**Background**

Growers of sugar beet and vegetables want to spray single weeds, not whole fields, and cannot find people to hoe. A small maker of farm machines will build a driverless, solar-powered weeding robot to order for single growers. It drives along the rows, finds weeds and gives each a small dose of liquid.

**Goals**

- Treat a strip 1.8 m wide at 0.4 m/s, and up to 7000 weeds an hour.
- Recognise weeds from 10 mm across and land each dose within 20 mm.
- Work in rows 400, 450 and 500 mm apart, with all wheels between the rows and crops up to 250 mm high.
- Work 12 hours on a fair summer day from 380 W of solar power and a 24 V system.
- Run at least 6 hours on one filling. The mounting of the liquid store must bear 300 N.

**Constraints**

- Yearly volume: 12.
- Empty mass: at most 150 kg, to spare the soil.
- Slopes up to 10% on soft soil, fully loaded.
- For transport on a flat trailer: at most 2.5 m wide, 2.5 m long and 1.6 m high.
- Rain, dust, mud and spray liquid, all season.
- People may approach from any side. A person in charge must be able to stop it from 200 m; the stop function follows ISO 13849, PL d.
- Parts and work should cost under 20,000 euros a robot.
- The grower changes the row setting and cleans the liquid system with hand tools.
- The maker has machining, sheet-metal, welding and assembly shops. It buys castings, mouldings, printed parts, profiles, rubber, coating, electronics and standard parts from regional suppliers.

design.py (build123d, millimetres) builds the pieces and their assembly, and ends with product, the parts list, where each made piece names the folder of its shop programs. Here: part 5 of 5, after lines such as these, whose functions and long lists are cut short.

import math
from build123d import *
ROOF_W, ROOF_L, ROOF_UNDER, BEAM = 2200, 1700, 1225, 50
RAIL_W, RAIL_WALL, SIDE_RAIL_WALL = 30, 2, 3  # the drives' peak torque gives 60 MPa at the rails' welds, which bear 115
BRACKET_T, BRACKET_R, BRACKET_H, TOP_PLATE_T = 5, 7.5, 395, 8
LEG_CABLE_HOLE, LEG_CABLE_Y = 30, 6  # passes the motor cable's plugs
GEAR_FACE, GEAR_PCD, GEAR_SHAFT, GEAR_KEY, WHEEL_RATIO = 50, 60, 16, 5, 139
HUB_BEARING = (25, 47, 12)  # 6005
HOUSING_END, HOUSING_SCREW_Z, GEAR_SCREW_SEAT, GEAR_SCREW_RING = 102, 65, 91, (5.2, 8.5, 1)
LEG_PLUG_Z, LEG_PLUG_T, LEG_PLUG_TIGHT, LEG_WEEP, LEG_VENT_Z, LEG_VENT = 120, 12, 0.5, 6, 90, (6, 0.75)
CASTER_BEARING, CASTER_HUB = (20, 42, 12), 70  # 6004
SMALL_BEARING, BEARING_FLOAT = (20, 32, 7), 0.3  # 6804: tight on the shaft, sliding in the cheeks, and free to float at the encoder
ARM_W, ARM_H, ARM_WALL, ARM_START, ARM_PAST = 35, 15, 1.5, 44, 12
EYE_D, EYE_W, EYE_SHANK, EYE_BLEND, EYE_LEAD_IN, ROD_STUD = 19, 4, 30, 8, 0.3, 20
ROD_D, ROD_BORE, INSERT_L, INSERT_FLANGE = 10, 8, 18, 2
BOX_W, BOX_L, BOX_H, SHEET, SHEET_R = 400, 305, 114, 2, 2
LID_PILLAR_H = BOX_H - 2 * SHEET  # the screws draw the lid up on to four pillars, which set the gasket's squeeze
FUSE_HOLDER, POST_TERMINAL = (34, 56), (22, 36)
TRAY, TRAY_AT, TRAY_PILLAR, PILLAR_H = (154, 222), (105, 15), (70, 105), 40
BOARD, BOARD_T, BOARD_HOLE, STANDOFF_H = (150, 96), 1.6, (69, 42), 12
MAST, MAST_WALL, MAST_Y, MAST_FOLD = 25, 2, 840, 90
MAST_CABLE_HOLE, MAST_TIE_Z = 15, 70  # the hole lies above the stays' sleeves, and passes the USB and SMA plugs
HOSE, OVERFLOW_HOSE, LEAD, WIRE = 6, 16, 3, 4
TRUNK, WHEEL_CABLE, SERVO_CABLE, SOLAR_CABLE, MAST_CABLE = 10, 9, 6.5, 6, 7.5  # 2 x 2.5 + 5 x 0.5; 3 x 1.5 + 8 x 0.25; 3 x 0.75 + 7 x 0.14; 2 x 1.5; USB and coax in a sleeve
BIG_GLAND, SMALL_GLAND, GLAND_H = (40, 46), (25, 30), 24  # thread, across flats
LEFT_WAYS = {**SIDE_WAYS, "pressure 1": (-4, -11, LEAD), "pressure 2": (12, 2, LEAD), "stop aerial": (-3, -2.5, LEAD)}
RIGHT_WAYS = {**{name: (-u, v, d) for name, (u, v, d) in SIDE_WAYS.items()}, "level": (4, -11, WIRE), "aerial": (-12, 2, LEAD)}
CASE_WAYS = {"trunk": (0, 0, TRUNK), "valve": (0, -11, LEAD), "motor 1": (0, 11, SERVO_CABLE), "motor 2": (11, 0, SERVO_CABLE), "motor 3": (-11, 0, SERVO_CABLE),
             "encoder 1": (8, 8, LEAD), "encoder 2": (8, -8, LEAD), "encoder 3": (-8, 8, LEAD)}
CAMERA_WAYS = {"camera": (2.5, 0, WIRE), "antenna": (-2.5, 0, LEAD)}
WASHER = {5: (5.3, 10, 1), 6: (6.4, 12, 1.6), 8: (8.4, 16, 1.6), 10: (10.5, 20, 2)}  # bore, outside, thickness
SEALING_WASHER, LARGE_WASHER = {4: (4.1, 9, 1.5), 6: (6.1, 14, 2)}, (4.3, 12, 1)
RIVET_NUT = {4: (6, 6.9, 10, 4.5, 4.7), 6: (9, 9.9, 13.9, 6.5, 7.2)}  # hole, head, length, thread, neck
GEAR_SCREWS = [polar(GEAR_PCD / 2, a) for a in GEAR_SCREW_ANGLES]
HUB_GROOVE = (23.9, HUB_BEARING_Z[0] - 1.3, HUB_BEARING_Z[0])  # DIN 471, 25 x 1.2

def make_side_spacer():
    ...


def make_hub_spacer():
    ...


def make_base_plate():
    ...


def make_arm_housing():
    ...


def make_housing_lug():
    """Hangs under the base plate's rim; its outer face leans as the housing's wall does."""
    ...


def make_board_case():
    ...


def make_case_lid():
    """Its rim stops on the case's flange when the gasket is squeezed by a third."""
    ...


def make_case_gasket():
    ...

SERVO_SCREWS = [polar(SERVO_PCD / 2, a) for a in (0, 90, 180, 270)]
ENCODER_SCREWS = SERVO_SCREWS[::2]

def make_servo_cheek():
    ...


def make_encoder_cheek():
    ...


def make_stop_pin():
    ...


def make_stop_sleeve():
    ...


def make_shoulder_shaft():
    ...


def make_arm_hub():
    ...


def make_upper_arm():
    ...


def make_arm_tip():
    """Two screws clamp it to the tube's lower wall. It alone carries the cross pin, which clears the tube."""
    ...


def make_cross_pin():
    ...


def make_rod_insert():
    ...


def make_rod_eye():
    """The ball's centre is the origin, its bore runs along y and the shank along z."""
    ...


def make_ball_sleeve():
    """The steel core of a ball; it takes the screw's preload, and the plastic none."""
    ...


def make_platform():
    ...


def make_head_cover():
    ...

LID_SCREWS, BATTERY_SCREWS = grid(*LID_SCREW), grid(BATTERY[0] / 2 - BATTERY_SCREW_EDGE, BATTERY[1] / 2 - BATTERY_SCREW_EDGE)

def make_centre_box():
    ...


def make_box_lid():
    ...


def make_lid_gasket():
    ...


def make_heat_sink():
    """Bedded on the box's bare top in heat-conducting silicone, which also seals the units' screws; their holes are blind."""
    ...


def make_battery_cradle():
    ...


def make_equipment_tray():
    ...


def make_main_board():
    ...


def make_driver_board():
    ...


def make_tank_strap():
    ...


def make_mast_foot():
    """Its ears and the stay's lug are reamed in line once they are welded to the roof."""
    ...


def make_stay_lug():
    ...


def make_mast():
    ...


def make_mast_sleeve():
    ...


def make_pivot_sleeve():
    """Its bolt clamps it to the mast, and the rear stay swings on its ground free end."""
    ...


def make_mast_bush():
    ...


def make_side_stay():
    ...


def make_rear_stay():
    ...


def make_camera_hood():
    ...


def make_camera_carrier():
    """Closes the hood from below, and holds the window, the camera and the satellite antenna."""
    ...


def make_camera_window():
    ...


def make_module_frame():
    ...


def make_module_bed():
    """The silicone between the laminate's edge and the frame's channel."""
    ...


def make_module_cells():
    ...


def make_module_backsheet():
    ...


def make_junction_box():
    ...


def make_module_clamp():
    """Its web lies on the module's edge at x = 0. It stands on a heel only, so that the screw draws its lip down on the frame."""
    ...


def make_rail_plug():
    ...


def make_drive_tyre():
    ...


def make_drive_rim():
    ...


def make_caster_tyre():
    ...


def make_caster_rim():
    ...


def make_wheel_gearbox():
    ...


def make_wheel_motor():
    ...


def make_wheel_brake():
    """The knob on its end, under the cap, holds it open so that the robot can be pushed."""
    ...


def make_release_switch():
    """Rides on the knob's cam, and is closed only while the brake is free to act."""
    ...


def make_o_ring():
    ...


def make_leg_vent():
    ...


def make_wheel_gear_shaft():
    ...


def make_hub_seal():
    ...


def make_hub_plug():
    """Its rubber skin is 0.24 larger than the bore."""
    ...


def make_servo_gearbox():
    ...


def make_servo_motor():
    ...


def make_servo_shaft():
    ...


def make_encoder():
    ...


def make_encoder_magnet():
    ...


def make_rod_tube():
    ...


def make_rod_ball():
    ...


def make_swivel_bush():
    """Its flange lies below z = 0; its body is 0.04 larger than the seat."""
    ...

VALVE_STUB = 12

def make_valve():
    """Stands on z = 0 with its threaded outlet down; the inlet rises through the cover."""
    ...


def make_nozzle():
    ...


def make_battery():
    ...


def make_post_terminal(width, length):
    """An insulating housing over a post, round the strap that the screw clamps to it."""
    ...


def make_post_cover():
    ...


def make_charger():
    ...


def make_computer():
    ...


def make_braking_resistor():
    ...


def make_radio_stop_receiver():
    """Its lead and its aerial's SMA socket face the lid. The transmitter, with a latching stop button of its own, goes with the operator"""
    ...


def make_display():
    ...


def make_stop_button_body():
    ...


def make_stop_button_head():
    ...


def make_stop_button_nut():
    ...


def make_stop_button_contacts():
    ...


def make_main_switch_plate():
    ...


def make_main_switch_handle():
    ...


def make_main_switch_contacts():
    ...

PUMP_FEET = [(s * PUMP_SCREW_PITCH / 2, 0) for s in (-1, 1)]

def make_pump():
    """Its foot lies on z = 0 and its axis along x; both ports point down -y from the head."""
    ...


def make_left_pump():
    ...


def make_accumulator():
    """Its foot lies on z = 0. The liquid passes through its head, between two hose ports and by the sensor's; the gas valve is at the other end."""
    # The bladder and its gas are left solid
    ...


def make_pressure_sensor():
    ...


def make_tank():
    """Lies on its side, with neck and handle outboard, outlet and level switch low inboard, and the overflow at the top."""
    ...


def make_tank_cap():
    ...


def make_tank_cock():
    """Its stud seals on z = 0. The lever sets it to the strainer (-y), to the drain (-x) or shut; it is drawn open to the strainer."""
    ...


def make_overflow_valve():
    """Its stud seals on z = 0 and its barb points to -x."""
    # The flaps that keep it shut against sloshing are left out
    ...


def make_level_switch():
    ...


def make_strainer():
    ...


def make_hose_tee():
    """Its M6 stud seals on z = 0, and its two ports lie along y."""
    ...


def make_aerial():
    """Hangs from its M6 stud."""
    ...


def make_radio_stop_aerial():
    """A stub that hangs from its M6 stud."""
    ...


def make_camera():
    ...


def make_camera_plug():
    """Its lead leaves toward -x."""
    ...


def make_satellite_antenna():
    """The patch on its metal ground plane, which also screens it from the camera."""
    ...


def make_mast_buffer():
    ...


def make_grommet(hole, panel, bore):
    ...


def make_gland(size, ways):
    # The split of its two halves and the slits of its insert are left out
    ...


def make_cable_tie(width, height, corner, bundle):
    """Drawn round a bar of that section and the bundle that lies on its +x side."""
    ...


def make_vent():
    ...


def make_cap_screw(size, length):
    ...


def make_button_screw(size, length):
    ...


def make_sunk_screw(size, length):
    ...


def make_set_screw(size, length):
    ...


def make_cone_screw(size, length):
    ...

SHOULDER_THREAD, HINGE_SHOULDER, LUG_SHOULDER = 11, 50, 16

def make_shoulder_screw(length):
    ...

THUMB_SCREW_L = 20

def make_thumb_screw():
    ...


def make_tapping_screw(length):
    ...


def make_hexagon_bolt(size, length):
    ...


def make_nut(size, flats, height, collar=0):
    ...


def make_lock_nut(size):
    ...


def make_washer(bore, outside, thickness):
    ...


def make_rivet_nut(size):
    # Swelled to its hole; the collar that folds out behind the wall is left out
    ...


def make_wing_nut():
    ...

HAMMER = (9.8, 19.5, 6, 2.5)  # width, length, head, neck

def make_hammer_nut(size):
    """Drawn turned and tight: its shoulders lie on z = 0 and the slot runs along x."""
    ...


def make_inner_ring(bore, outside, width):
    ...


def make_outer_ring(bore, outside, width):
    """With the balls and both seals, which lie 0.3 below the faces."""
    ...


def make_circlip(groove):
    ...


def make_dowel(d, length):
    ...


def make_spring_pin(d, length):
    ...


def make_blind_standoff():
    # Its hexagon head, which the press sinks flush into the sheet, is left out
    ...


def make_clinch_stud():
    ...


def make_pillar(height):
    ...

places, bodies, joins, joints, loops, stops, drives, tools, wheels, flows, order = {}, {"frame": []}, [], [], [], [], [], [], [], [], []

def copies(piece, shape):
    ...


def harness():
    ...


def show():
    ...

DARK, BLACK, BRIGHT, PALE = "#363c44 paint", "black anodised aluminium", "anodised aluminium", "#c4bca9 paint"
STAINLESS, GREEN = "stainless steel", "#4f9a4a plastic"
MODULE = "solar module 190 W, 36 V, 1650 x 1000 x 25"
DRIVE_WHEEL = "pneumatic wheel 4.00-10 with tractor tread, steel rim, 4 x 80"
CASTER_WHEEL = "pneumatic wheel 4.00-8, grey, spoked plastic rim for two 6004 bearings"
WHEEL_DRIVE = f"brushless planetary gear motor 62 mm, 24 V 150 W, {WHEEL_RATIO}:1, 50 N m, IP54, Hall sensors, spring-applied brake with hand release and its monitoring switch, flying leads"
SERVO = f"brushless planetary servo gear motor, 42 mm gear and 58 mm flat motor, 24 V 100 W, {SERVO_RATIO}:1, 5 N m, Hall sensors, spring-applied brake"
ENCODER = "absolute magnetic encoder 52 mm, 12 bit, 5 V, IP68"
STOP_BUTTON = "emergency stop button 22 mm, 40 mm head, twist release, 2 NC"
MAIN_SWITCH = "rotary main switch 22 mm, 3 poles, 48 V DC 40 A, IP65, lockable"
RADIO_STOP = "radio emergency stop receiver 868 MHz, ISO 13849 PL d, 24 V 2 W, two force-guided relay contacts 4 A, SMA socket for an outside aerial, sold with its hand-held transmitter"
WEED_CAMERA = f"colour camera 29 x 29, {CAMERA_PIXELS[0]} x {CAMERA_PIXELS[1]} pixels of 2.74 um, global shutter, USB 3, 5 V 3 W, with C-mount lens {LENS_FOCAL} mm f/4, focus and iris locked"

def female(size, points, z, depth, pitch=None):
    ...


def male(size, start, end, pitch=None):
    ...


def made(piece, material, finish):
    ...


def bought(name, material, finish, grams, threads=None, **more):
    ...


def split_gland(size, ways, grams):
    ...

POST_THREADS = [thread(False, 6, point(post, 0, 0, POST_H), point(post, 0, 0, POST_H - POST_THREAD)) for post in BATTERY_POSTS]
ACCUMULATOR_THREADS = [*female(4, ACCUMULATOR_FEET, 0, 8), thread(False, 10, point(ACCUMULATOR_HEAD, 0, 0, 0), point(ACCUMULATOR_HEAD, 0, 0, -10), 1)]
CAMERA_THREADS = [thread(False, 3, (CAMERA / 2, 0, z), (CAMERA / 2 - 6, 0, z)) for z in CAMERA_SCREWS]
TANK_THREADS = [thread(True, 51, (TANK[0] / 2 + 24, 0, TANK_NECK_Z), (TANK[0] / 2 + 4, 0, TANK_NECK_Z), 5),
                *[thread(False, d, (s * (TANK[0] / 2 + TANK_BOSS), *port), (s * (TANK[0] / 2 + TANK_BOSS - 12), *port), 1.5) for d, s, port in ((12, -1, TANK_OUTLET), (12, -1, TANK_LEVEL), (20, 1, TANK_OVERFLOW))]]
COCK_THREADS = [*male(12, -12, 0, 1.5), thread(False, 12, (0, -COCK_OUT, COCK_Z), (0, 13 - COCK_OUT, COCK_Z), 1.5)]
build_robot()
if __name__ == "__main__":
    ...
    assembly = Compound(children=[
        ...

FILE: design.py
        *copies("Side spacer", make_side_spacer()),  # Side spacer
        *copies("Hub spacer", make_hub_spacer()),  # Hub spacer
        *copies("Base plate", make_base_plate()),  # Base plate
        *copies("Arm housing", make_arm_housing()),  # Arm housing
        *copies("Housing lug", make_housing_lug()),  # Housing lug
        *copies("Board case", make_board_case()),  # Board case
        *copies("Case lid", make_case_lid()),  # Case lid
        *copies("Case gasket", make_case_gasket()),  # Case gasket
        *copies("Servo cheek", make_servo_cheek()),  # Servo cheek
        *copies("Encoder cheek", make_encoder_cheek()),  # Encoder cheek
        *copies("Stop pin", make_stop_pin()),  # Stop pin
        *copies("Stop sleeve", make_stop_sleeve()),  # Stop sleeve
        *copies("Shoulder shaft", make_shoulder_shaft()),  # Shoulder shaft
        *copies("Arm hub", make_arm_hub()),  # Arm hub
        *copies("Upper arm", make_upper_arm()),  # Upper arm
        *copies("Arm tip", make_arm_tip()),  # Arm tip
        *copies("Cross pin", make_cross_pin()),  # Cross pin
        *copies("Rod insert", make_rod_insert()),  # Rod insert
        *copies("Rod eye", make_rod_eye()),  # Rod eye
        *copies("Ball sleeve", make_ball_sleeve()),  # Ball sleeve
        *copies("Platform", make_platform()),  # Platform
        *copies("Head cover", make_head_cover()),  # Head cover
        *copies("Centre box", make_centre_box()),  # Centre box
        *copies("Box lid", make_box_lid()),  # Box lid
        *copies("Lid gasket", make_lid_gasket()),  # Lid gasket
        *copies("Heat sink", make_heat_sink()),  # Heat sink
        *copies("Battery cradle", make_battery_cradle()),  # Battery cradle
        *copies("Equipment tray", make_equipment_tray()),  # Equipment tray
        *copies("Main board", make_main_board()),  # Main board
        *copies("Driver board", make_driver_board()),  # Driver board
        *copies("Tank strap", make_tank_strap()),  # Tank strap
        *copies("Mast foot", make_mast_foot()),  # Mast foot
        *copies("Stay lug", make_stay_lug()),  # Stay lug
        *copies("Mast", make_mast()),  # Mast
        *copies("Mast sleeve", make_mast_sleeve()),  # Mast sleeve
        *copies("Pivot sleeve", make_pivot_sleeve()),  # Pivot sleeve
        *copies("Mast bush", make_mast_bush()),  # Mast bush
        *copies("Side stay", make_side_stay()),  # Side stay
        *copies("Rear stay", make_rear_stay()),  # Rear stay
        *copies("Camera hood", make_camera_hood()),  # Camera hood
        *copies("Camera carrier", make_camera_carrier()),  # Camera carrier
        *copies("Camera window", make_camera_window()),  # Camera window
        *copies("Module frame", make_module_frame()),  # Module frame
        *copies("Module bed", make_module_bed()),  # Module bed
        *copies("Module cells", make_module_cells()),  # Module cells
        *copies("Module backsheet", make_module_backsheet()),  # Module backsheet
        *copies("Junction box", make_junction_box()),  # Junction box
        *copies("Module clamp", make_module_clamp()),  # Module clamp
        *copies("Rail plug", make_rail_plug()),  # Rail plug
        *copies("Drive tyre", make_drive_tyre()),  # Drive tyre
        *copies("Drive rim", make_drive_rim()),  # Drive rim
        *copies("Caster tyre", make_caster_tyre()),  # Caster tyre
        *copies("Caster rim", make_caster_rim()),  # Caster rim
        *copies("Wheel gearbox", make_wheel_gearbox()),  # Wheel gearbox
        *copies("Wheel motor", make_wheel_motor()),  # Wheel motor
        *copies("Wheel brake", make_wheel_brake()),  # Wheel brake
        *copies("Wheel gear shaft", make_wheel_gear_shaft()),  # Wheel gear shaft
        *copies("Release switch", make_release_switch()),  # Release switch
        *copies("O-ring", make_o_ring()),  # O-ring
        *copies("Leg vent", make_leg_vent()),  # Leg vent
        *copies("Hub seal", make_hub_seal()),  # Hub seal
        *copies("Hub plug", make_hub_plug()),  # Hub plug
        *copies("Servo gearbox", make_servo_gearbox()),  # Servo gearbox
        *copies("Servo motor", make_servo_motor()),  # Servo motor
        *copies("Servo shaft", make_servo_shaft()),  # Servo shaft
        *copies("Encoder", make_encoder()),  # Encoder
        *copies("Encoder magnet", make_encoder_magnet()),  # Encoder magnet
        *copies("Rod tube", make_rod_tube()),  # Rod tube
        *copies("Rod ball", make_rod_ball()),  # Rod ball
        *copies("Swivel bush", make_swivel_bush()),  # Swivel bush
        *copies("Valve", make_valve()),  # Valve
        *copies("Nozzle", make_nozzle()),  # Nozzle
        *copies("Battery", make_battery()),  # Battery
        *copies("Post terminal", make_post_terminal(*POST_TERMINAL)),  # Post terminal
        *copies("Post fuse", make_post_terminal(*FUSE_HOLDER)),  # Post fuse
        *copies("Post cover", make_post_cover()),  # Post cover
        *copies("Braking resistor", make_braking_resistor()),  # Braking resistor
        *copies("Charger", make_charger()),  # Charger
        *copies("Computer", make_computer()),  # Computer
        *copies("Display", make_display()),  # Display
        *copies("Stop button body", make_stop_button_body()),  # Stop button body
        *copies("Stop button head", make_stop_button_head()),  # Stop button head
        *copies("Stop button nut", make_stop_button_nut()),  # Stop button nut
        *copies("Stop button contacts", make_stop_button_contacts()),  # Stop button contacts
        *copies("Radio stop receiver", make_radio_stop_receiver()),  # Radio stop receiver
        *copies("Radio stop aerial", make_radio_stop_aerial()),  # Radio stop aerial
        *copies("Main switch plate", make_main_switch_plate()),  # Main switch plate
        *copies("Main switch handle", make_main_switch_handle()),  # Main switch handle
        *copies("Main switch nut", make_stop_button_nut()),  # Main switch nut
        *copies("Main switch contacts", make_main_switch_contacts()),  # Main switch contacts
        *copies("Right pump", make_pump()),  # Right pump
        *copies("Left pump", make_left_pump()),  # Left pump
        *copies("Accumulator", make_accumulator()),  # Accumulator
        *copies("Pressure sensor", make_pressure_sensor()),  # Pressure sensor
        *copies("Tank", make_tank()),  # Tank
        *copies("Tank cap", make_tank_cap()),  # Tank cap
        *copies("Tank cock", make_tank_cock()),  # Tank cock
        *copies("Overflow valve", make_overflow_valve()),  # Overflow valve
        *copies("Level switch", make_level_switch()),  # Level switch
        *copies("Strainer", make_strainer()),  # Strainer
        *copies("Hose tee", make_hose_tee()),  # Hose tee
        *copies("Aerial", make_aerial()),  # Aerial
        *copies("Camera", make_camera()),  # Camera
        *copies("Camera plug", make_camera_plug()),  # Camera plug
        *copies("Satellite antenna", make_satellite_antenna()),  # Satellite antenna
        *copies("Mast buffer", make_mast_buffer()),  # Mast buffer
        *copies("Mast grommet", make_grommet(MAST_CABLE_HOLE, MAST_WALL, MAST_CABLE)),  # Mast grommet
        *copies("Leg grommet", make_grommet(LEG_CABLE_HOLE, TOP_PLATE_T, WHEEL_CABLE)),  # Leg grommet
        *copies("Vent", make_vent()),  # Vent
        *copies("Gland nut", make_nut(12, 17, 5)),  # Gland nut
        *copies("Gland nut M25", make_nut(*SMALL_GLAND, 6)),  # Gland nut M25
        *copies("Gland nut M40", make_nut(*BIG_GLAND, 7)),  # Gland nut M40
        *copies("Hammer nut M6", make_hammer_nut(6)),  # Hammer nut M6
        *copies("Hammer nut M8", make_hammer_nut(8)),  # Hammer nut M8
        *copies("Rail tie", make_cable_tie(RAIL_W, BEAM, 0, TRUNK)),  # Rail tie
        *copies("Arm tie", make_cable_tie(ARM_W, ARM_H, 0, HOSE + 0.5)),  # Arm tie
        *copies("Rod tie", make_cable_tie(ROD_D, ROD_D, ROD_D / 2, HOSE + 0.5)),  # Rod tie
        *copies("Mast tie", make_cable_tie(MAST, MAST, 0, MAST_CABLE)),  # Mast tie
        *copies("Circlip 25", make_circlip(HUB_GROOVE[0])),  # Circlip 25
        *copies("Spring pin", make_spring_pin(5, 36)),  # Spring pin
        *copies("Rivet nut M4", make_rivet_nut(4)),  # Rivet nut M4
        *copies("Rivet nut M6", make_rivet_nut(6)),  # Rivet nut M6
        *copies("Blind standoff", make_blind_standoff()),  # Blind standoff
        *copies("Tray pillar", make_pillar(PILLAR_H)),  # Tray pillar
        *copies("Lid pillar", make_pillar(LID_PILLAR_H)),  # Lid pillar
        *copies("Gland", make_gland(SMALL_GLAND, CAMERA_WAYS)),  # Gland
        *copies("Right gland", make_gland(BIG_GLAND, RIGHT_WAYS)),  # Right gland
        *copies("Left gland", make_gland(BIG_GLAND, LEFT_WAYS)),  # Left gland
        *copies("Case gland", make_gland(BIG_GLAND, CASE_WAYS)),  # Case gland
        *copies("Bearing 6005 inner", make_inner_ring(*HUB_BEARING)),  # Bearing 6005 inner
        *copies("Bearing 6005 outer", make_outer_ring(*HUB_BEARING)),  # Bearing 6005 outer
        *copies("Bearing 6004 inner", make_inner_ring(*CASTER_BEARING)),  # Bearing 6004 inner
        *copies("Bearing 6004 outer", make_outer_ring(*CASTER_BEARING)),  # Bearing 6004 outer
        *copies("Bearing 6804 inner", make_inner_ring(*SMALL_BEARING)),  # Bearing 6804 inner
        *copies("Bearing 6804 outer", make_outer_ring(*SMALL_BEARING)),  # Bearing 6804 outer
        *copies("Front leg bolt", make_hexagon_bolt(8, 65)),  # Front leg bolt
        *copies("Rear leg bolt", make_hexagon_bolt(8, 55)),  # Rear leg bolt
        *copies("Hanger screw", make_cap_screw(8, 20)),  # Hanger screw
        *copies("Thumb screw", make_thumb_screw()),  # Thumb screw
        *copies("Row stop screw", make_cap_screw(8, 12)),  # Row stop screw
        *copies("Gearbox screw", make_cap_screw(5, 50)),  # Gearbox screw
        *copies("Housing screw", make_button_screw(6, 10)),  # Housing screw
        *copies("Wheel bolt", make_hexagon_bolt(10, 16)),  # Wheel bolt
        *copies("Axle screw", make_button_screw(8, 20)),  # Axle screw
        *copies("Block screw", make_button_screw(5, 8)),  # Block screw
        *copies("Button screw M4x8", make_button_screw(4, 8)),  # Button screw M4x8
        *copies("Button screw M4x10", make_button_screw(4, 10)),  # Button screw M4x10
        *copies("Button screw M5x12", make_button_screw(5, 12)),  # Button screw M5x12
        *copies("Button screw M5x20", make_button_screw(5, 20)),  # Button screw M5x20
        *copies("Cap screw M4x12", make_cap_screw(4, 12)),  # Cap screw M4x12
        *copies("Cheek screw", make_sunk_screw(6, 20)),  # Cheek screw
        *copies("Rail screw", make_cap_screw(6, 25)),  # Rail screw
        *copies("Wrist set screw", make_cone_screw(4, 6)),  # Wrist set screw
        *copies("Elbow set screw", make_cone_screw(4, 8)),  # Elbow set screw
        *copies("Shaft set screw", make_set_screw(5, 5)),  # Shaft set screw
        *copies("Eye screw", make_cap_screw(3, 25)),  # Eye screw
        *copies("Rod stud", make_set_screw(5, ROD_STUD)),  # Rod stud
        *copies("Post screw", make_button_screw(6, 10)),  # Post screw
        *copies("Button screw M3x6", make_button_screw(3, 6)),  # Button screw M3x6
        *copies("Button screw M4x16", make_button_screw(4, 16)),  # Button screw M4x16
        *copies("Camera screw", make_cap_screw(3, 8)),  # Camera screw
        *copies("Slot screw", make_cap_screw(6, 12)),  # Slot screw
        *copies("Module screw", make_cap_screw(6, 16)),  # Module screw
        *copies("Hinge bolt", make_shoulder_screw(HINGE_SHOULDER)),  # Hinge bolt
        *copies("Stay bolt", make_hexagon_bolt(6, 45)),  # Stay bolt
        *copies("Lug bolt", make_shoulder_screw(LUG_SHOULDER)),  # Lug bolt
        *copies("Slider bolt", make_hexagon_bolt(6, 20)),  # Slider bolt
        *copies("Tapping screw", make_tapping_screw(13)),  # Tapping screw
        *copies("Washer M5", make_washer(*WASHER[5])),  # Washer M5
        *copies("Washer M6", make_washer(*WASHER[6])),  # Washer M6
        *copies("Washer M8", make_washer(*WASHER[8])),  # Washer M8
        *copies("Washer M10", make_washer(*WASHER[10])),  # Washer M10
        *copies("Large washer", make_washer(*LARGE_WASHER)),  # Large washer
        *copies("Sealing washer M4", make_washer(*SEALING_WASHER[4])),  # Sealing washer M4
        *copies("Sealing ring M5", make_washer(*GEAR_SCREW_RING)),  # Sealing ring M5
        *copies("Sealing washer M6", make_washer(*SEALING_WASHER[6])),  # Sealing washer M6
        *copies("Lock nut M4", make_lock_nut(4)),  # Lock nut M4
        *copies("Lock nut M6", make_lock_nut(6)),  # Lock nut M6
        *copies("Lock nut M8", make_lock_nut(8)),  # Lock nut M8
        *copies("Wing nut", make_wing_nut()),  # Wing nut
        *copies("Dowel", make_dowel(4, 12)),  # Dowel
        *copies("Clinch stud", make_clinch_stud()),  # Clinch stud
    ])

    product = {
        "name": "Solar weeding robot with two delta arms",
        "yearly": 12,
        "pieces": {
            **made("Beam", "aluminium 6063-T6", DARK),
            **made("Side rail", "aluminium 6061-T6", DARK),
            **made("Right inner rail", "aluminium 6061-T6", DARK),
            **made("Left inner rail", "aluminium 6061-T6", DARK),

            **made("Rear rail", "aluminium 6061-T6", DARK),
            **made("Right front bracket", "aluminium 5052-H32", DARK),
            **made("Right front strut", "aluminium 5052-H32", DARK),
            **made("Left front bracket", "aluminium 5052-H32", DARK),
            **made("Left front strut", "aluminium 5052-H32", DARK),
            **made("Right rear bracket", "aluminium 5052-H32", DARK),
            **made("Right rear strut", "aluminium 5052-H32", DARK),
            **made("Left rear bracket", "aluminium 5052-H32", DARK),
            **made("Left rear strut", "aluminium 5052-H32", DARK),
            **made("Front top plate", "aluminium 5052-H32", DARK),
            **made("Rear top plate", "aluminium 5052-H32", DARK),
            **made("Slot bar", "structural steel S355", "zinc steel"),
            **made("Front leg", "aluminium 6061-T6", DARK),
            **made("Front leg sleeve", "stainless steel 304", STAINLESS),
            **made("Leg plug", "rubber EPDM", "black rubber"),
            **made("Rear leg sleeve", "stainless steel 304", STAINLESS),
            **made("Rear leg", "aluminium 6061-T6", DARK),
            **made("Motor tube", "aluminium 6061-T6", DARK),
            **made("Bearing housing", "aluminium 6061-T6", BLACK),
            **made("Wheel hub", "steel C45", "zinc steel"),
            **made("Motor cap", "PA12", "#d9b92c plastic"),
            **made("Swivel block", "aluminium 6061-T6", BLACK),
            **made("Caster stem", "stainless steel 304", DARK),
            **made("Caster fork", "structural steel S355", DARK),
            **made("Caster axle", "stainless steel 303", STAINLESS),
            **made("Side spacer", "aluminium 6061-T6", BRIGHT),
            **made("Hub spacer", "aluminium 6061-T6", BRIGHT),
            **made("Base plate", "aluminium 6061-T6", BLACK),
            **made("Arm housing", "ASA", "#202224 plastic"),
            **made("Housing lug", "aluminium 6061-T6", "aluminium"),
            **made("Board case", "PA12", "black plastic"),
            **made("Case lid", "PA12", "black plastic"),
            **made("Case gasket", "foam", "black foam"),
            **made("Servo cheek", "aluminium 6061-T6", BRIGHT),
            **made("Encoder cheek", "aluminium 6061-T6", BRIGHT),
            **made("Stop pin", "stainless steel 303", STAINLESS),
            **made("Stop sleeve", "rubber EPDM", "black rubber"),
            **made("Shoulder shaft", "stainless steel 303", STAINLESS),
            **made("Arm hub", "aluminium 6061-T6", BRIGHT),
            **made("Upper arm", "aluminium 6061-T6", BRIGHT),
            **made("Arm tip", "aluminium 6061-T6", BRIGHT),
            **made("Cross pin", "stainless steel 303", STAINLESS),
            **made("Rod insert", "aluminium 6061-T6", BLACK),
            **made("Rod eye", "acetal (POM)", "black plastic"),
            **made("Ball sleeve", "stainless steel 304", STAINLESS),
            **made("Platform", "aluminium 6061-T6", BRIGHT),
            **made("Head cover", "PA12", GREEN),
            **made("Centre box", "aluminium 5052-H32", PALE),
            **made("Box lid", "aluminium 5052-H32", PALE),
            **made("Lid gasket", "foam", "black foam"),
            **made("Heat sink", "aluminium 6063-T6", BLACK),
            **made("Battery cradle", "aluminium 5052-H32", "aluminium"),
            **made("Equipment tray", "aluminium 5052-H32", "aluminium"),
            **made("Main board", "FR4", "#1f6b3a plastic"),
            **made("Driver board", "FR4", "#1f6b3a plastic"),
            **made("Tank strap", "aluminium 5052-H32", BRIGHT),
            **made("Mast foot", "aluminium 5052-H32", DARK),
            **made("Stay lug", "aluminium 5052-H32", DARK),
            **made("Mast", "aluminium 6061-T6", DARK),
            **made("Mast sleeve", "stainless steel 304", STAINLESS),
            **made("Pivot sleeve", "stainless steel 304", STAINLESS),
            **made("Mast bush", "acetal (POM)", "black plastic"),
            **made("Side stay", "aluminium 6061-T6", BRIGHT),
            **made("Rear stay", "aluminium 6061-T6", BRIGHT),
            **made("Camera hood", "PA12", GREEN),
            **made("Camera carrier", "PA12", "#2c4a2c plastic"),
            **made("Camera window", "acrylic", "clear"),
            "Module frame": bought(MODULE, "aluminium", "#23272c paint", 2400),
            "Module bed": bought(MODULE, "silicone", "black rubber", 110),
            "Module cells": bought(MODULE, "glass", "#232c42 paint", 10600),
            "Module backsheet": bought(MODULE, "PET", "#cdbfa8 plastic", 750),
            "Junction box": bought(MODULE, "PC", "black plastic", 250),
            "Module clamp": bought("solar module end clamp for 25 mm frames", "aluminium", "aluminium", 17),
            "Rail plug": bought("ribbed tube plug 50 x 30 x 3", "HDPE", DARK, 5),
            "Drive tyre": bought(DRIVE_WHEEL, "rubber", "#2b2927 rubber", 3700),
            "Drive rim": bought(DRIVE_WHEEL, "steel", "#b4b4b8 paint", 2900),
            "Caster tyre": bought(CASTER_WHEEL, "rubber", "#8d8680 rubber", 2030),
            "Caster rim": bought(CASTER_WHEEL, "PP", "#a9a5a3 plastic", 650),
            "Wheel gearbox": bought(WHEEL_DRIVE, "steel", "steel", 1650, female(5, GEAR_SCREWS, GEAR_FACE, -10)),
            "Wheel motor": bought(WHEEL_DRIVE, "steel", "blackened steel", 520),
            "Wheel brake": bought(WHEEL_DRIVE, "steel", "zinc steel", 190),
            "Wheel gear shaft": bought(WHEEL_DRIVE, "steel", "steel", 95),
            "Release switch": bought(WHEEL_DRIVE, "PBT-GF30", "black plastic", 2),
            "O-ring": bought("O-ring 70 x 2.5, NBR 70", "rubber NBR", "black rubber", 1.4),
            "Leg vent": bought("membrane vent plug M6 x 0.75 with O-ring, IP67", "PA6", "black plastic", 0.5, male(LEG_VENT[0], -7, 0, LEG_VENT[1])),
            "Hub seal": bought("rotary shaft seal 30 x 47 x 7, type AS, nbr", "rubber", "black rubber", 15),
            "Hub plug": bought("rubber-covered end cover EC 22 x 7, nbr", "rubber", "black rubber", 4),
            "Servo gearbox": bought(SERVO, "steel", "steel", 400, female(4, SERVO_SCREWS, 0, -8)),
            "Servo motor": bought(SERVO, "steel", "blackened steel", 420),
            "Servo shaft": bought(SERVO, "steel", "steel", 24),
            "Encoder": bought(ENCODER, "aluminium", "black paint", 45, female(4, ENCODER_SCREWS, 0, 7)),
            "Encoder magnet": bought("encoder magnet in a bonded holder 16.5", "aluminium", "steel", 6),
            "Rod tube": bought("carbon fibre tube 10 x 8, cut to 791", "carbon fibre", "#1d1f22 plastic", 35),
            "Rod ball": bought("polyamide precision ball 14, drilled through", "PA6", "white plastic", 1.4),
            "Swivel bush": bought("flanged polymer plain bearing 25 x 28 x 21, dry-running, 80 MPa", "PA6-GF30", "#3a3d40 plastic", 5),
            "Valve": bought("2/2 solenoid valve, stainless, 24 V 4 W, closed at rest, M8 outlet, 6 mm push-in inlet", "stainless steel", "blackened steel", 70, male(8, -VALVE_STUB, 0)),
            "Nozzle": bought("full-cone spray nozzle 0.6, 20 degrees, M8", "stainless steel", "blackened steel", 10, female(8, [(0, 0)], 0, -9)),
            "Battery": bought("LiFePO4 battery 25.6 V 20 Ah, 40 A, with protection board and thermistor", "ABS", "#2d4f86 plastic", 4700, female(4, BATTERY_SCREWS, 0, 9) + POST_THREADS),
            "Post terminal": bought("insulated battery post terminal M6 for 6 mm2", "PA6 V0", "black plastic", 14),
            "Post fuse": bought("insulated battery post fuse holder M6 with maxi blade fuse 40 A 58 V", "PA6 V0", "red plastic", 38),
            "Post cover": bought("insulating push-in cover for a 13 hole", "rubber", "black rubber", 0.3),
            "Braking resistor": bought("braking resistor 3.3 ohms, aluminium-cased, 100 W on a wall and 310 W for 20 s, with thermal fuse", "aluminium", "aluminium", 120),
            "Charger": bought("MPPT solar charge controller 75 V in, 24 V 15 A out, with fuse, cooled through its flanged base", "aluminium", "#1f6fb2 paint", 500),
            "Computer": bought("vision computer 24 V 15 W, wide-range input, cooled through its flanged base, with WiFi, compass, CAN and a mobile modem for the RTK corrections", "aluminium", "aluminium", 550),
            "Display": bought("snap-in status display 126 x 32, 5 V, IP65", "PC", "#2c3334 plastic", 45),
            "Stop button body": bought(STOP_BUTTON, "PA6", "yellow plastic", 14, male(22, -13, -0.5, 1.5)),
            "Stop button head": bought(STOP_BUTTON, "PA6", "red plastic", 14),
            "Stop button nut": bought(STOP_BUTTON, "PA6", "grey plastic", 4, female(22, [(0, 0)], -SHEET, -6, 1.5)),
            "Stop button contacts": bought(STOP_BUTTON, "PA6", "grey plastic", 28),
            "Radio stop receiver": bought(RADIO_STOP, "aluminium", "yellow paint", 180),
            "Radio stop aerial": bought("stub aerial 868 MHz, IP67, on a foot with M6 stud, with coaxial lead and SMA plug", "TPU", "black rubber", 30, male(6, 11, 0)),
            "Main switch plate": bought(MAIN_SWITCH, "PA6", "yellow plastic", 24, male(22, -13, -0.5, 1.5)),
            "Main switch handle": bought(MAIN_SWITCH, "PA6", "red plastic", 10),
            "Main switch nut": bought(MAIN_SWITCH, "PA6", "grey plastic", 4, female(22, [(0, 0)], -SHEET, -6, 1.5)),
            "Main switch contacts": bought(MAIN_SWITCH, "PA6", "grey plastic", 110),
            "Right pump": bought("diaphragm pump 24 V 12 W, 3 bar, with check valves and a relief bypass at 4 bar, ports right", "PP", "#b9b4a8 plastic", 300, female(4, PUMP_FEET, 0, 8)),
            "Left pump": bought("diaphragm pump 24 V 12 W, 3 bar, with check valves and a relief bypass at 4 bar, ports left", "PP", "#b9b4a8 plastic", 300, female(4, PUMP_FEET, 0, 8)),
            "Accumulator": bought("flow-through bladder accumulator 0.1 l, 10 bar, FKM, gas at 2 bar, two 6 mm push-in ports and one M10 x 1", "PP", "black plastic", 140, ACCUMULATOR_THREADS),
            "Pressure sensor": bought("pressure sensor 0 to 6 bar, 5 V, M10 x 1 with FKM seal, IP67", STAINLESS, STAINLESS, 40, male(10, -9, 0, 1)),
            "Tank": bought("tank 15 l in the shape of a jerrycan, DIN 51 neck, two M12 ports and one M20", "HDPE", "#aab0bd plastic", 900, TANK_THREADS),
            "Tank cap": bought("screw cap DIN 51 with gasket and self-sealing filling coupling", "HDPE", "#d8cfae plastic", 30, female(51, [(0, 0)], 0, -18, 5)),
            "Tank cock": bought("three-way ball cock with a shut position, M12 with O-ring to M12 and a drain barb, FKM seats", "PP", "grey plastic", 22, COCK_THREADS),
            "Overflow valve": bought("breather and overflow valve, opens both ways at 20 mbar, M20 with O-ring to a 12 bore barb", "PP", "#d8cfae plastic", 16, male(20, -12, 0, 1.5)),
            "Level switch": bought("optical level switch 5 V, M12 with O-ring, IP67", "PPSU", "black plastic", 12, male(12, -10, 0, 1.5)),
            "Strainer": bought("strainer 100 mesh, M12 with O-ring to M6", "PP", "grey plastic", 8, male(12, -12, 0, 1.5) + female(6, [(0, 0)], 24, -8)),
            "Hose tee": bought("push-in swivel branch tee, M6 with seal to 2 x 6 mm", "PBT-GF30", "grey plastic", 9, male(6, -6, 0)),
            "Aerial": bought("flexible whip aerial for the mobile network and WiFi, on an insulated foot with M6 stud and coaxial lead", "TPU", "black rubber", 70, male(6, 11, 0)),
            "Camera": bought(WEED_CAMERA, "aluminium", "black paint", 95, CAMERA_THREADS),
            "Camera plug": bought("angled USB Type-C plug, moulded on the camera's lead", "PVC", "black plastic", 5),
            "Satellite antenna": bought("active GNSS patch antenna 28 x 28 on a metal ground plane of 60, self-adhesive", "ceramic", "white plastic", 40),
            "Mast buffer": bought("rubber buffer 15 x 20, M4 stud", "rubber", "black rubber", 7, male(4, -10, 0)),
            "Mast grommet": bought("slit rubber grommet for a 15 hole, 7.5 bore", "rubber", "black rubber", 1),
            "Leg grommet": bought("slit rubber grommet for a 30 hole in 8 plate, 9 bore", "rubber", "black rubber", 9),
            "Vent": bought("membrane vent plug M12", "PA6", "black plastic", 3, male(12, -9, 0, 1.5)),
            "Gland nut": bought("lock nut M12 x 1.5 for cable glands", "PA6", "grey plastic", 1, female(12, [(0, 0)], 0, 5, 1.5)),
            "Gland nut M25": bought("lock nut M25 x 1.5 for cable glands", "PA6", "grey plastic", 2, female(25, [(0, 0)], 0, 6, 1.5)),
            "Gland nut M40": bought("lock nut M40 x 1.5 for cable glands", "PA6", "grey plastic", 5, female(40, [(0, 0)], 0, 7, 1.5)),
            "Hammer nut M6": bought("hammer nut for profile 45, slot 10, M6, steel", "mild steel", "zinc steel", 7, female(6, [(0, 0)], HAMMER[3], -HAMMER[2] - HAMMER[3])),
            "Hammer nut M8": bought("hammer nut for profile 45, slot 10, M8, steel", "mild steel", "zinc steel", 7, female(8, [(0, 0)], HAMMER[3], -HAMMER[2] - HAMMER[3])),
            "Rail tie": bought("UV-stabilised cable tie, 200 long, black", "PA6", "black plastic", 0.8, flexible=True),
            "Arm tie": bought("UV-stabilised cable tie, 160 long, black", "PA6", "black plastic", 0.64, flexible=True),
            "Rod tie": bought("UV-stabilised cable tie, 100 long, black", "PA6", "black plastic", 0.4, flexible=True),
            "Mast tie": bought("UV-stabilised cable tie, 140 long, black", "PA6", "black plastic", 0.56, flexible=True),
            "Circlip 25": bought("shaft circlip DIN 471 25 x 1.2", "spring steel", "blackened steel", 1.9, flexible=True),
            "Spring pin": bought("spring pin ISO 8752 5 x 36", "spring steel", "blackened steel", 3.5),
            "Rivet nut M4": bought("blind rivet nut M4, reduced head, sheet 0.5-3, steel", "zinc steel", "zinc steel", 1.1, female(4, [(0, 0)], RIVET_NUT[4][3] - RIVET_NUT[4][2], -RIVET_NUT[4][3])),
            "Rivet nut M6": bought("blind rivet nut M6, reduced head, sheet 0.5-3, steel", "zinc steel", "zinc steel", 3.4, female(6, [(0, 0)], RIVET_NUT[6][3] - RIVET_NUT[6][2], -RIVET_NUT[6][3])),
            "Blind standoff": bought("blind self-clinching standoff M3 x 12 with its head pressed flush, steel", "zinc steel", "zinc steel", 1.1, female(3, [(0, 0)], STANDOFF_H, -5)),
            "Tray pillar": bought("hexagon standoff M4 x 40, female at both ends", "aluminium", "aluminium", 5, female(4, [(0, 0)], 0, 12) + female(4, [(0, 0)], PILLAR_H, -12)),
            "Lid pillar": bought("hexagon standoff M4 x 110, female at both ends", "aluminium", "aluminium", 16, female(4, [(0, 0)], 0, 12) + female(4, [(0, 0)], LID_PILLAR_H, -12)),
            "Gland": split_gland(SMALL_GLAND, CAMERA_WAYS, 18),
            "Right gland": split_gland(BIG_GLAND, RIGHT_WAYS, 42),
            "Left gland": split_gland(BIG_GLAND, LEFT_WAYS, 42),
            "Case gland": split_gland(BIG_GLAND, CASE_WAYS, 42),
            "Bearing 6005 inner": {"bought": "BEARING 6005", "finish": "steel"},
            "Bearing 6005 outer": {"bought": "BEARING 6005", "finish": "steel"},
            "Bearing 6004 inner": {"bought": "BEARING 6004", "finish": "steel"},
            "Bearing 6004 outer": {"bought": "BEARING 6004", "finish": "steel"},
            "Bearing 6804 inner": {"bought": "BEARING 6804", "finish": "steel"},
            "Bearing 6804 outer": {"bought": "BEARING 6804", "finish": "steel"},
            "Front leg bolt": {"bought": "ISO4017 M8x65", "finish": STAINLESS},
            "Rear leg bolt": {"bought": "ISO4017 M8x55", "finish": STAINLESS},
            "Hanger screw": {"bought": "ISO4762 M8x20", "finish": STAINLESS},
            "Thumb screw": bought("knurled thumb screw M8 x 20, high type, black", STAINLESS, "blackened steel", 45, male(8, -THUMB_SCREW_L, 0)),
            "Row stop screw": {"bought": "ISO4762 M8x12", "finish": STAINLESS},
            "Gearbox screw": {"bought": "ISO4762 M5x50", "finish": STAINLESS},
            "Housing screw": {"bought": "ISO7380 M6x10", "finish": STAINLESS},
            "Wheel bolt": {"bought": "ISO4017 M10x16", "finish": STAINLESS},
            "Axle screw": {"bought": "ISO7380 M8x20", "finish": STAINLESS},
            "Block screw": {"bought": "ISO7380 M5x8", "finish": STAINLESS},
            "Button screw M4x8": {"bought": "ISO7380 M4x8", "finish": STAINLESS},
            "Button screw M4x10": {"bought": "ISO7380 M4x10", "finish": STAINLESS},
            "Button screw M5x12": {"bought": "ISO7380 M5x12", "finish": STAINLESS},
            "Button screw M5x20": {"bought": "ISO7380 M5x20", "finish": STAINLESS},
            "Cap screw M4x12": {"bought": "ISO4762 M4x12", "finish": STAINLESS},
            "Cheek screw": {"bought": "ISO10642 M6x20", "finish": STAINLESS},
            "Rail screw": {"bought": "ISO4762 M6x25", "finish": STAINLESS},
            "Wrist set screw": bought("cone-point set screw ISO 4027 M4 x 6", STAINLESS, STAINLESS, 0.4, male(4, -4.4, 0)),
            "Elbow set screw": bought("cone-point set screw ISO 4027 M4 x 8", STAINLESS, STAINLESS, 0.5, male(4, -6.4, 0)),
            "Shaft set screw": {"bought": "ISO4026 M5x5", "finish": STAINLESS},
            "Eye screw": {"bought": "ISO4762 M3x25", "finish": STAINLESS},
            "Rod stud": {"bought": "ISO4026 M5x20", "finish": STAINLESS},
            "Post screw": {"bought": "ISO7380 M6x10", "finish": STAINLESS},
            "Button screw M3x6": {"bought": "ISO7380 M3x6", "finish": STAINLESS},
            "Button screw M4x16": {"bought": "ISO7380 M4x16", "finish": STAINLESS},
            "Camera screw": {"bought": "ISO4762 M3x8", "finish": STAINLESS},
            "Slot screw": {"bought": "ISO4762 M6x12", "finish": STAINLESS},
            "Module screw": {"bought": "ISO4762 M6x16", "finish": STAINLESS},
            "Hinge bolt": bought("shoulder screw ISO 7379 8 x 50, M6", STAINLESS, STAINLESS, 27, male(6, -HINGE_SHOULDER - SHOULDER_THREAD, -HINGE_SHOULDER)),
            "Stay bolt": {"bought": "ISO4017 M6x45", "finish": STAINLESS},
            "Lug bolt": bought("shoulder screw ISO 7379 8 x 16, M6", STAINLESS, STAINLESS, 14, male(6, -LUG_SHOULDER - SHOULDER_THREAD, -LUG_SHOULDER)),
            "Slider bolt": {"bought": "ISO4017 M6x20", "finish": STAINLESS},
            "Tapping screw": {"bought": "TAPPING 2.9x13", "finish": STAINLESS},
            "Washer M5": {"bought": "ISO7089 M5", "finish": STAINLESS},
            "Washer M6": {"bought": "ISO7089 M6", "finish": STAINLESS},
            "Washer M8": {"bought": "ISO7089 M8", "finish": STAINLESS},
            "Washer M10": {"bought": "ISO7089 M10", "finish": STAINLESS},
            "Large washer": bought("large washer ISO 7093 for M4", STAINLESS, STAINLESS, 0.8),
            "Sealing washer M4": bought("sealing washer for M4, stainless with bonded EPDM", STAINLESS, STAINLESS, 0.4),
            "Sealing ring M5": bought("bonded sealing washer 5.2 x 8.5 x 1, stainless with an NBR lip", STAINLESS, STAINLESS, 0.3),
            "Sealing washer M6": bought("sealing washer for M6, stainless with bonded EPDM", STAINLESS, STAINLESS, 1.2),
            "Lock nut M4": {"bought": "ISO10511 M4", "finish": STAINLESS},
            "Lock nut M6": {"bought": "ISO7040 M6", "finish": STAINLESS},
            "Lock nut M8": {"bought": "ISO7040 M8", "finish": STAINLESS},
            "Wing nut": {"bought": "DIN315 M6", "finish": STAINLESS},
            "Dowel": {"bought": "ISO2338 4x12", "finish": STAINLESS},
            "Clinch stud": {"bought": "STUD M4x12", "finish": STAINLESS},
        },
        "bodies": bodies,
        "joins": joins,  # screws in tapped metal are set with medium threadlocker, and the nozzles with thread sealant; neither is listed
        "joints": joints,  # the controller keeps each head within its strip, and clear of the other delta
        "loops": loops,
        "stops": stops,
        "drives": drives,
        "tools": tools,
        "rolls": {"along": [0, 1, 0], "wheels": wheels},
        # Supply rails; the main switch on the box's front parts the battery and the modules from all of them.
        #   36 V, 2 x 5.3 A: the two modules, by the main switch to the charger.
        #   25.6 V battery: a 40 A fuse on its plus post guards the 6 mm2 leads by the main switch to the main board, where the charger's pair has a 20 A fuse of its own.
        #   24 V, 30 A fuse on the main board, from battery and charger. Behind a 3 A fuse it feeds the computer (1 A), the converters, the radio stop (0.1 A) and both stop lines.
        #   24 V drives, 30 A: behind the two stop relays, which close only once a resistor has charged the driver boards' capacitors, and whose contacts the controller tests at each start.
        #     Three 20 A fuses on the main board guard the 2.5 mm2 cores to the driver boards, and a 1.1 A resettable fuse each pump (0.5 A). A diode returns braking current to the battery.
        #     Where the battery cannot take it, as when the robot is pushed while switched off, the main board's chopper holds the rail at 32 V by the braking resistor.
        #     That sets in at 0.9 m/s and brakes with up to 9.7 A, or 490 N; running away down a 10% slope puts 75 W into it.
        #   24 V coils, 0.8 A on each driver board: behind a relay and a 1.5 A resettable fuse, to its brakes and valve; the valve's lead has a 0.3 A one of its own.
        #   5 V, 1 A and 3.3 V, 0.3 A: made on each board, for controllers, gates, display, level switch, Hall sensors and encoders; the computer feeds the camera.
        # Drivers and inputs
        #   Wheel motors, brakes, release switches and Hall sensors: channels 1 and 2 of the driver board in the box, by one hybrid cable down each front leg. A released brake blocks driving.
        #   That board is the same as the arms'; its third channel and its valve output are spare.
        #   Shoulder motors and brakes: channels 1 to 3 of the driver board in each arm's sealed case, plug "motor"; Hall sensors and encoders: plug "sensors".
        #   Each arm's driver board: supply, CAN and both stop lines in one pale trunk from the main board. Valve: that board's valve output, by a lead tied to the hose.
        #   Pumps: the main board's two pump switches, which hold 2.9 to 3.1 bar by the pressure sensors, and so the dose within 2%. A pressure that does not come or does not fall stops the work.
        #   Display, computer, level switch, pressure sensors and satellite antenna: their plugs on the main board. Display (JST PH), computer (VH) and stop button (XH) cannot be swapped.
        #   Camera and aerial: the computer, which passes the RTK corrections on by CAN. The camera's and the antenna's leads share a sleeve inside the mast.
        #     The computer follows the soil from frame to frame, and so carries each weed's place on to the arms whatever the wheels slip.
        #   Stop button: the first NC contact drops one stop relay and the relays of brakes and valves; the second drops the other and disables every bridge and switch. There is no fan.
        #   Radio stop, for whoever is beside or behind the robot: a six-pin XH plug on the main board feeds the receiver, and puts one of its contacts in series with each of the button's.
        #     Both open, with no part for computer or controller, when the transmitter's button is pressed or link or supply is lost, and stay open until it is reset. Its aerial's lead passes the left gland.
        "cables": harness(),
        "order": order,
        "show": show(),
        "carries": [{"on": ["Tank-1"], "newtons": 300}],
        # The watts are what the modules give, and the hours a day's work on sun and battery together; the battery alone lasts about 3
        "spec": {"grams": 130000, "size": [ROOF_W, None, None], "volts": 24, "watts": 380, "run_hours": 12, "flows": flows},
    }
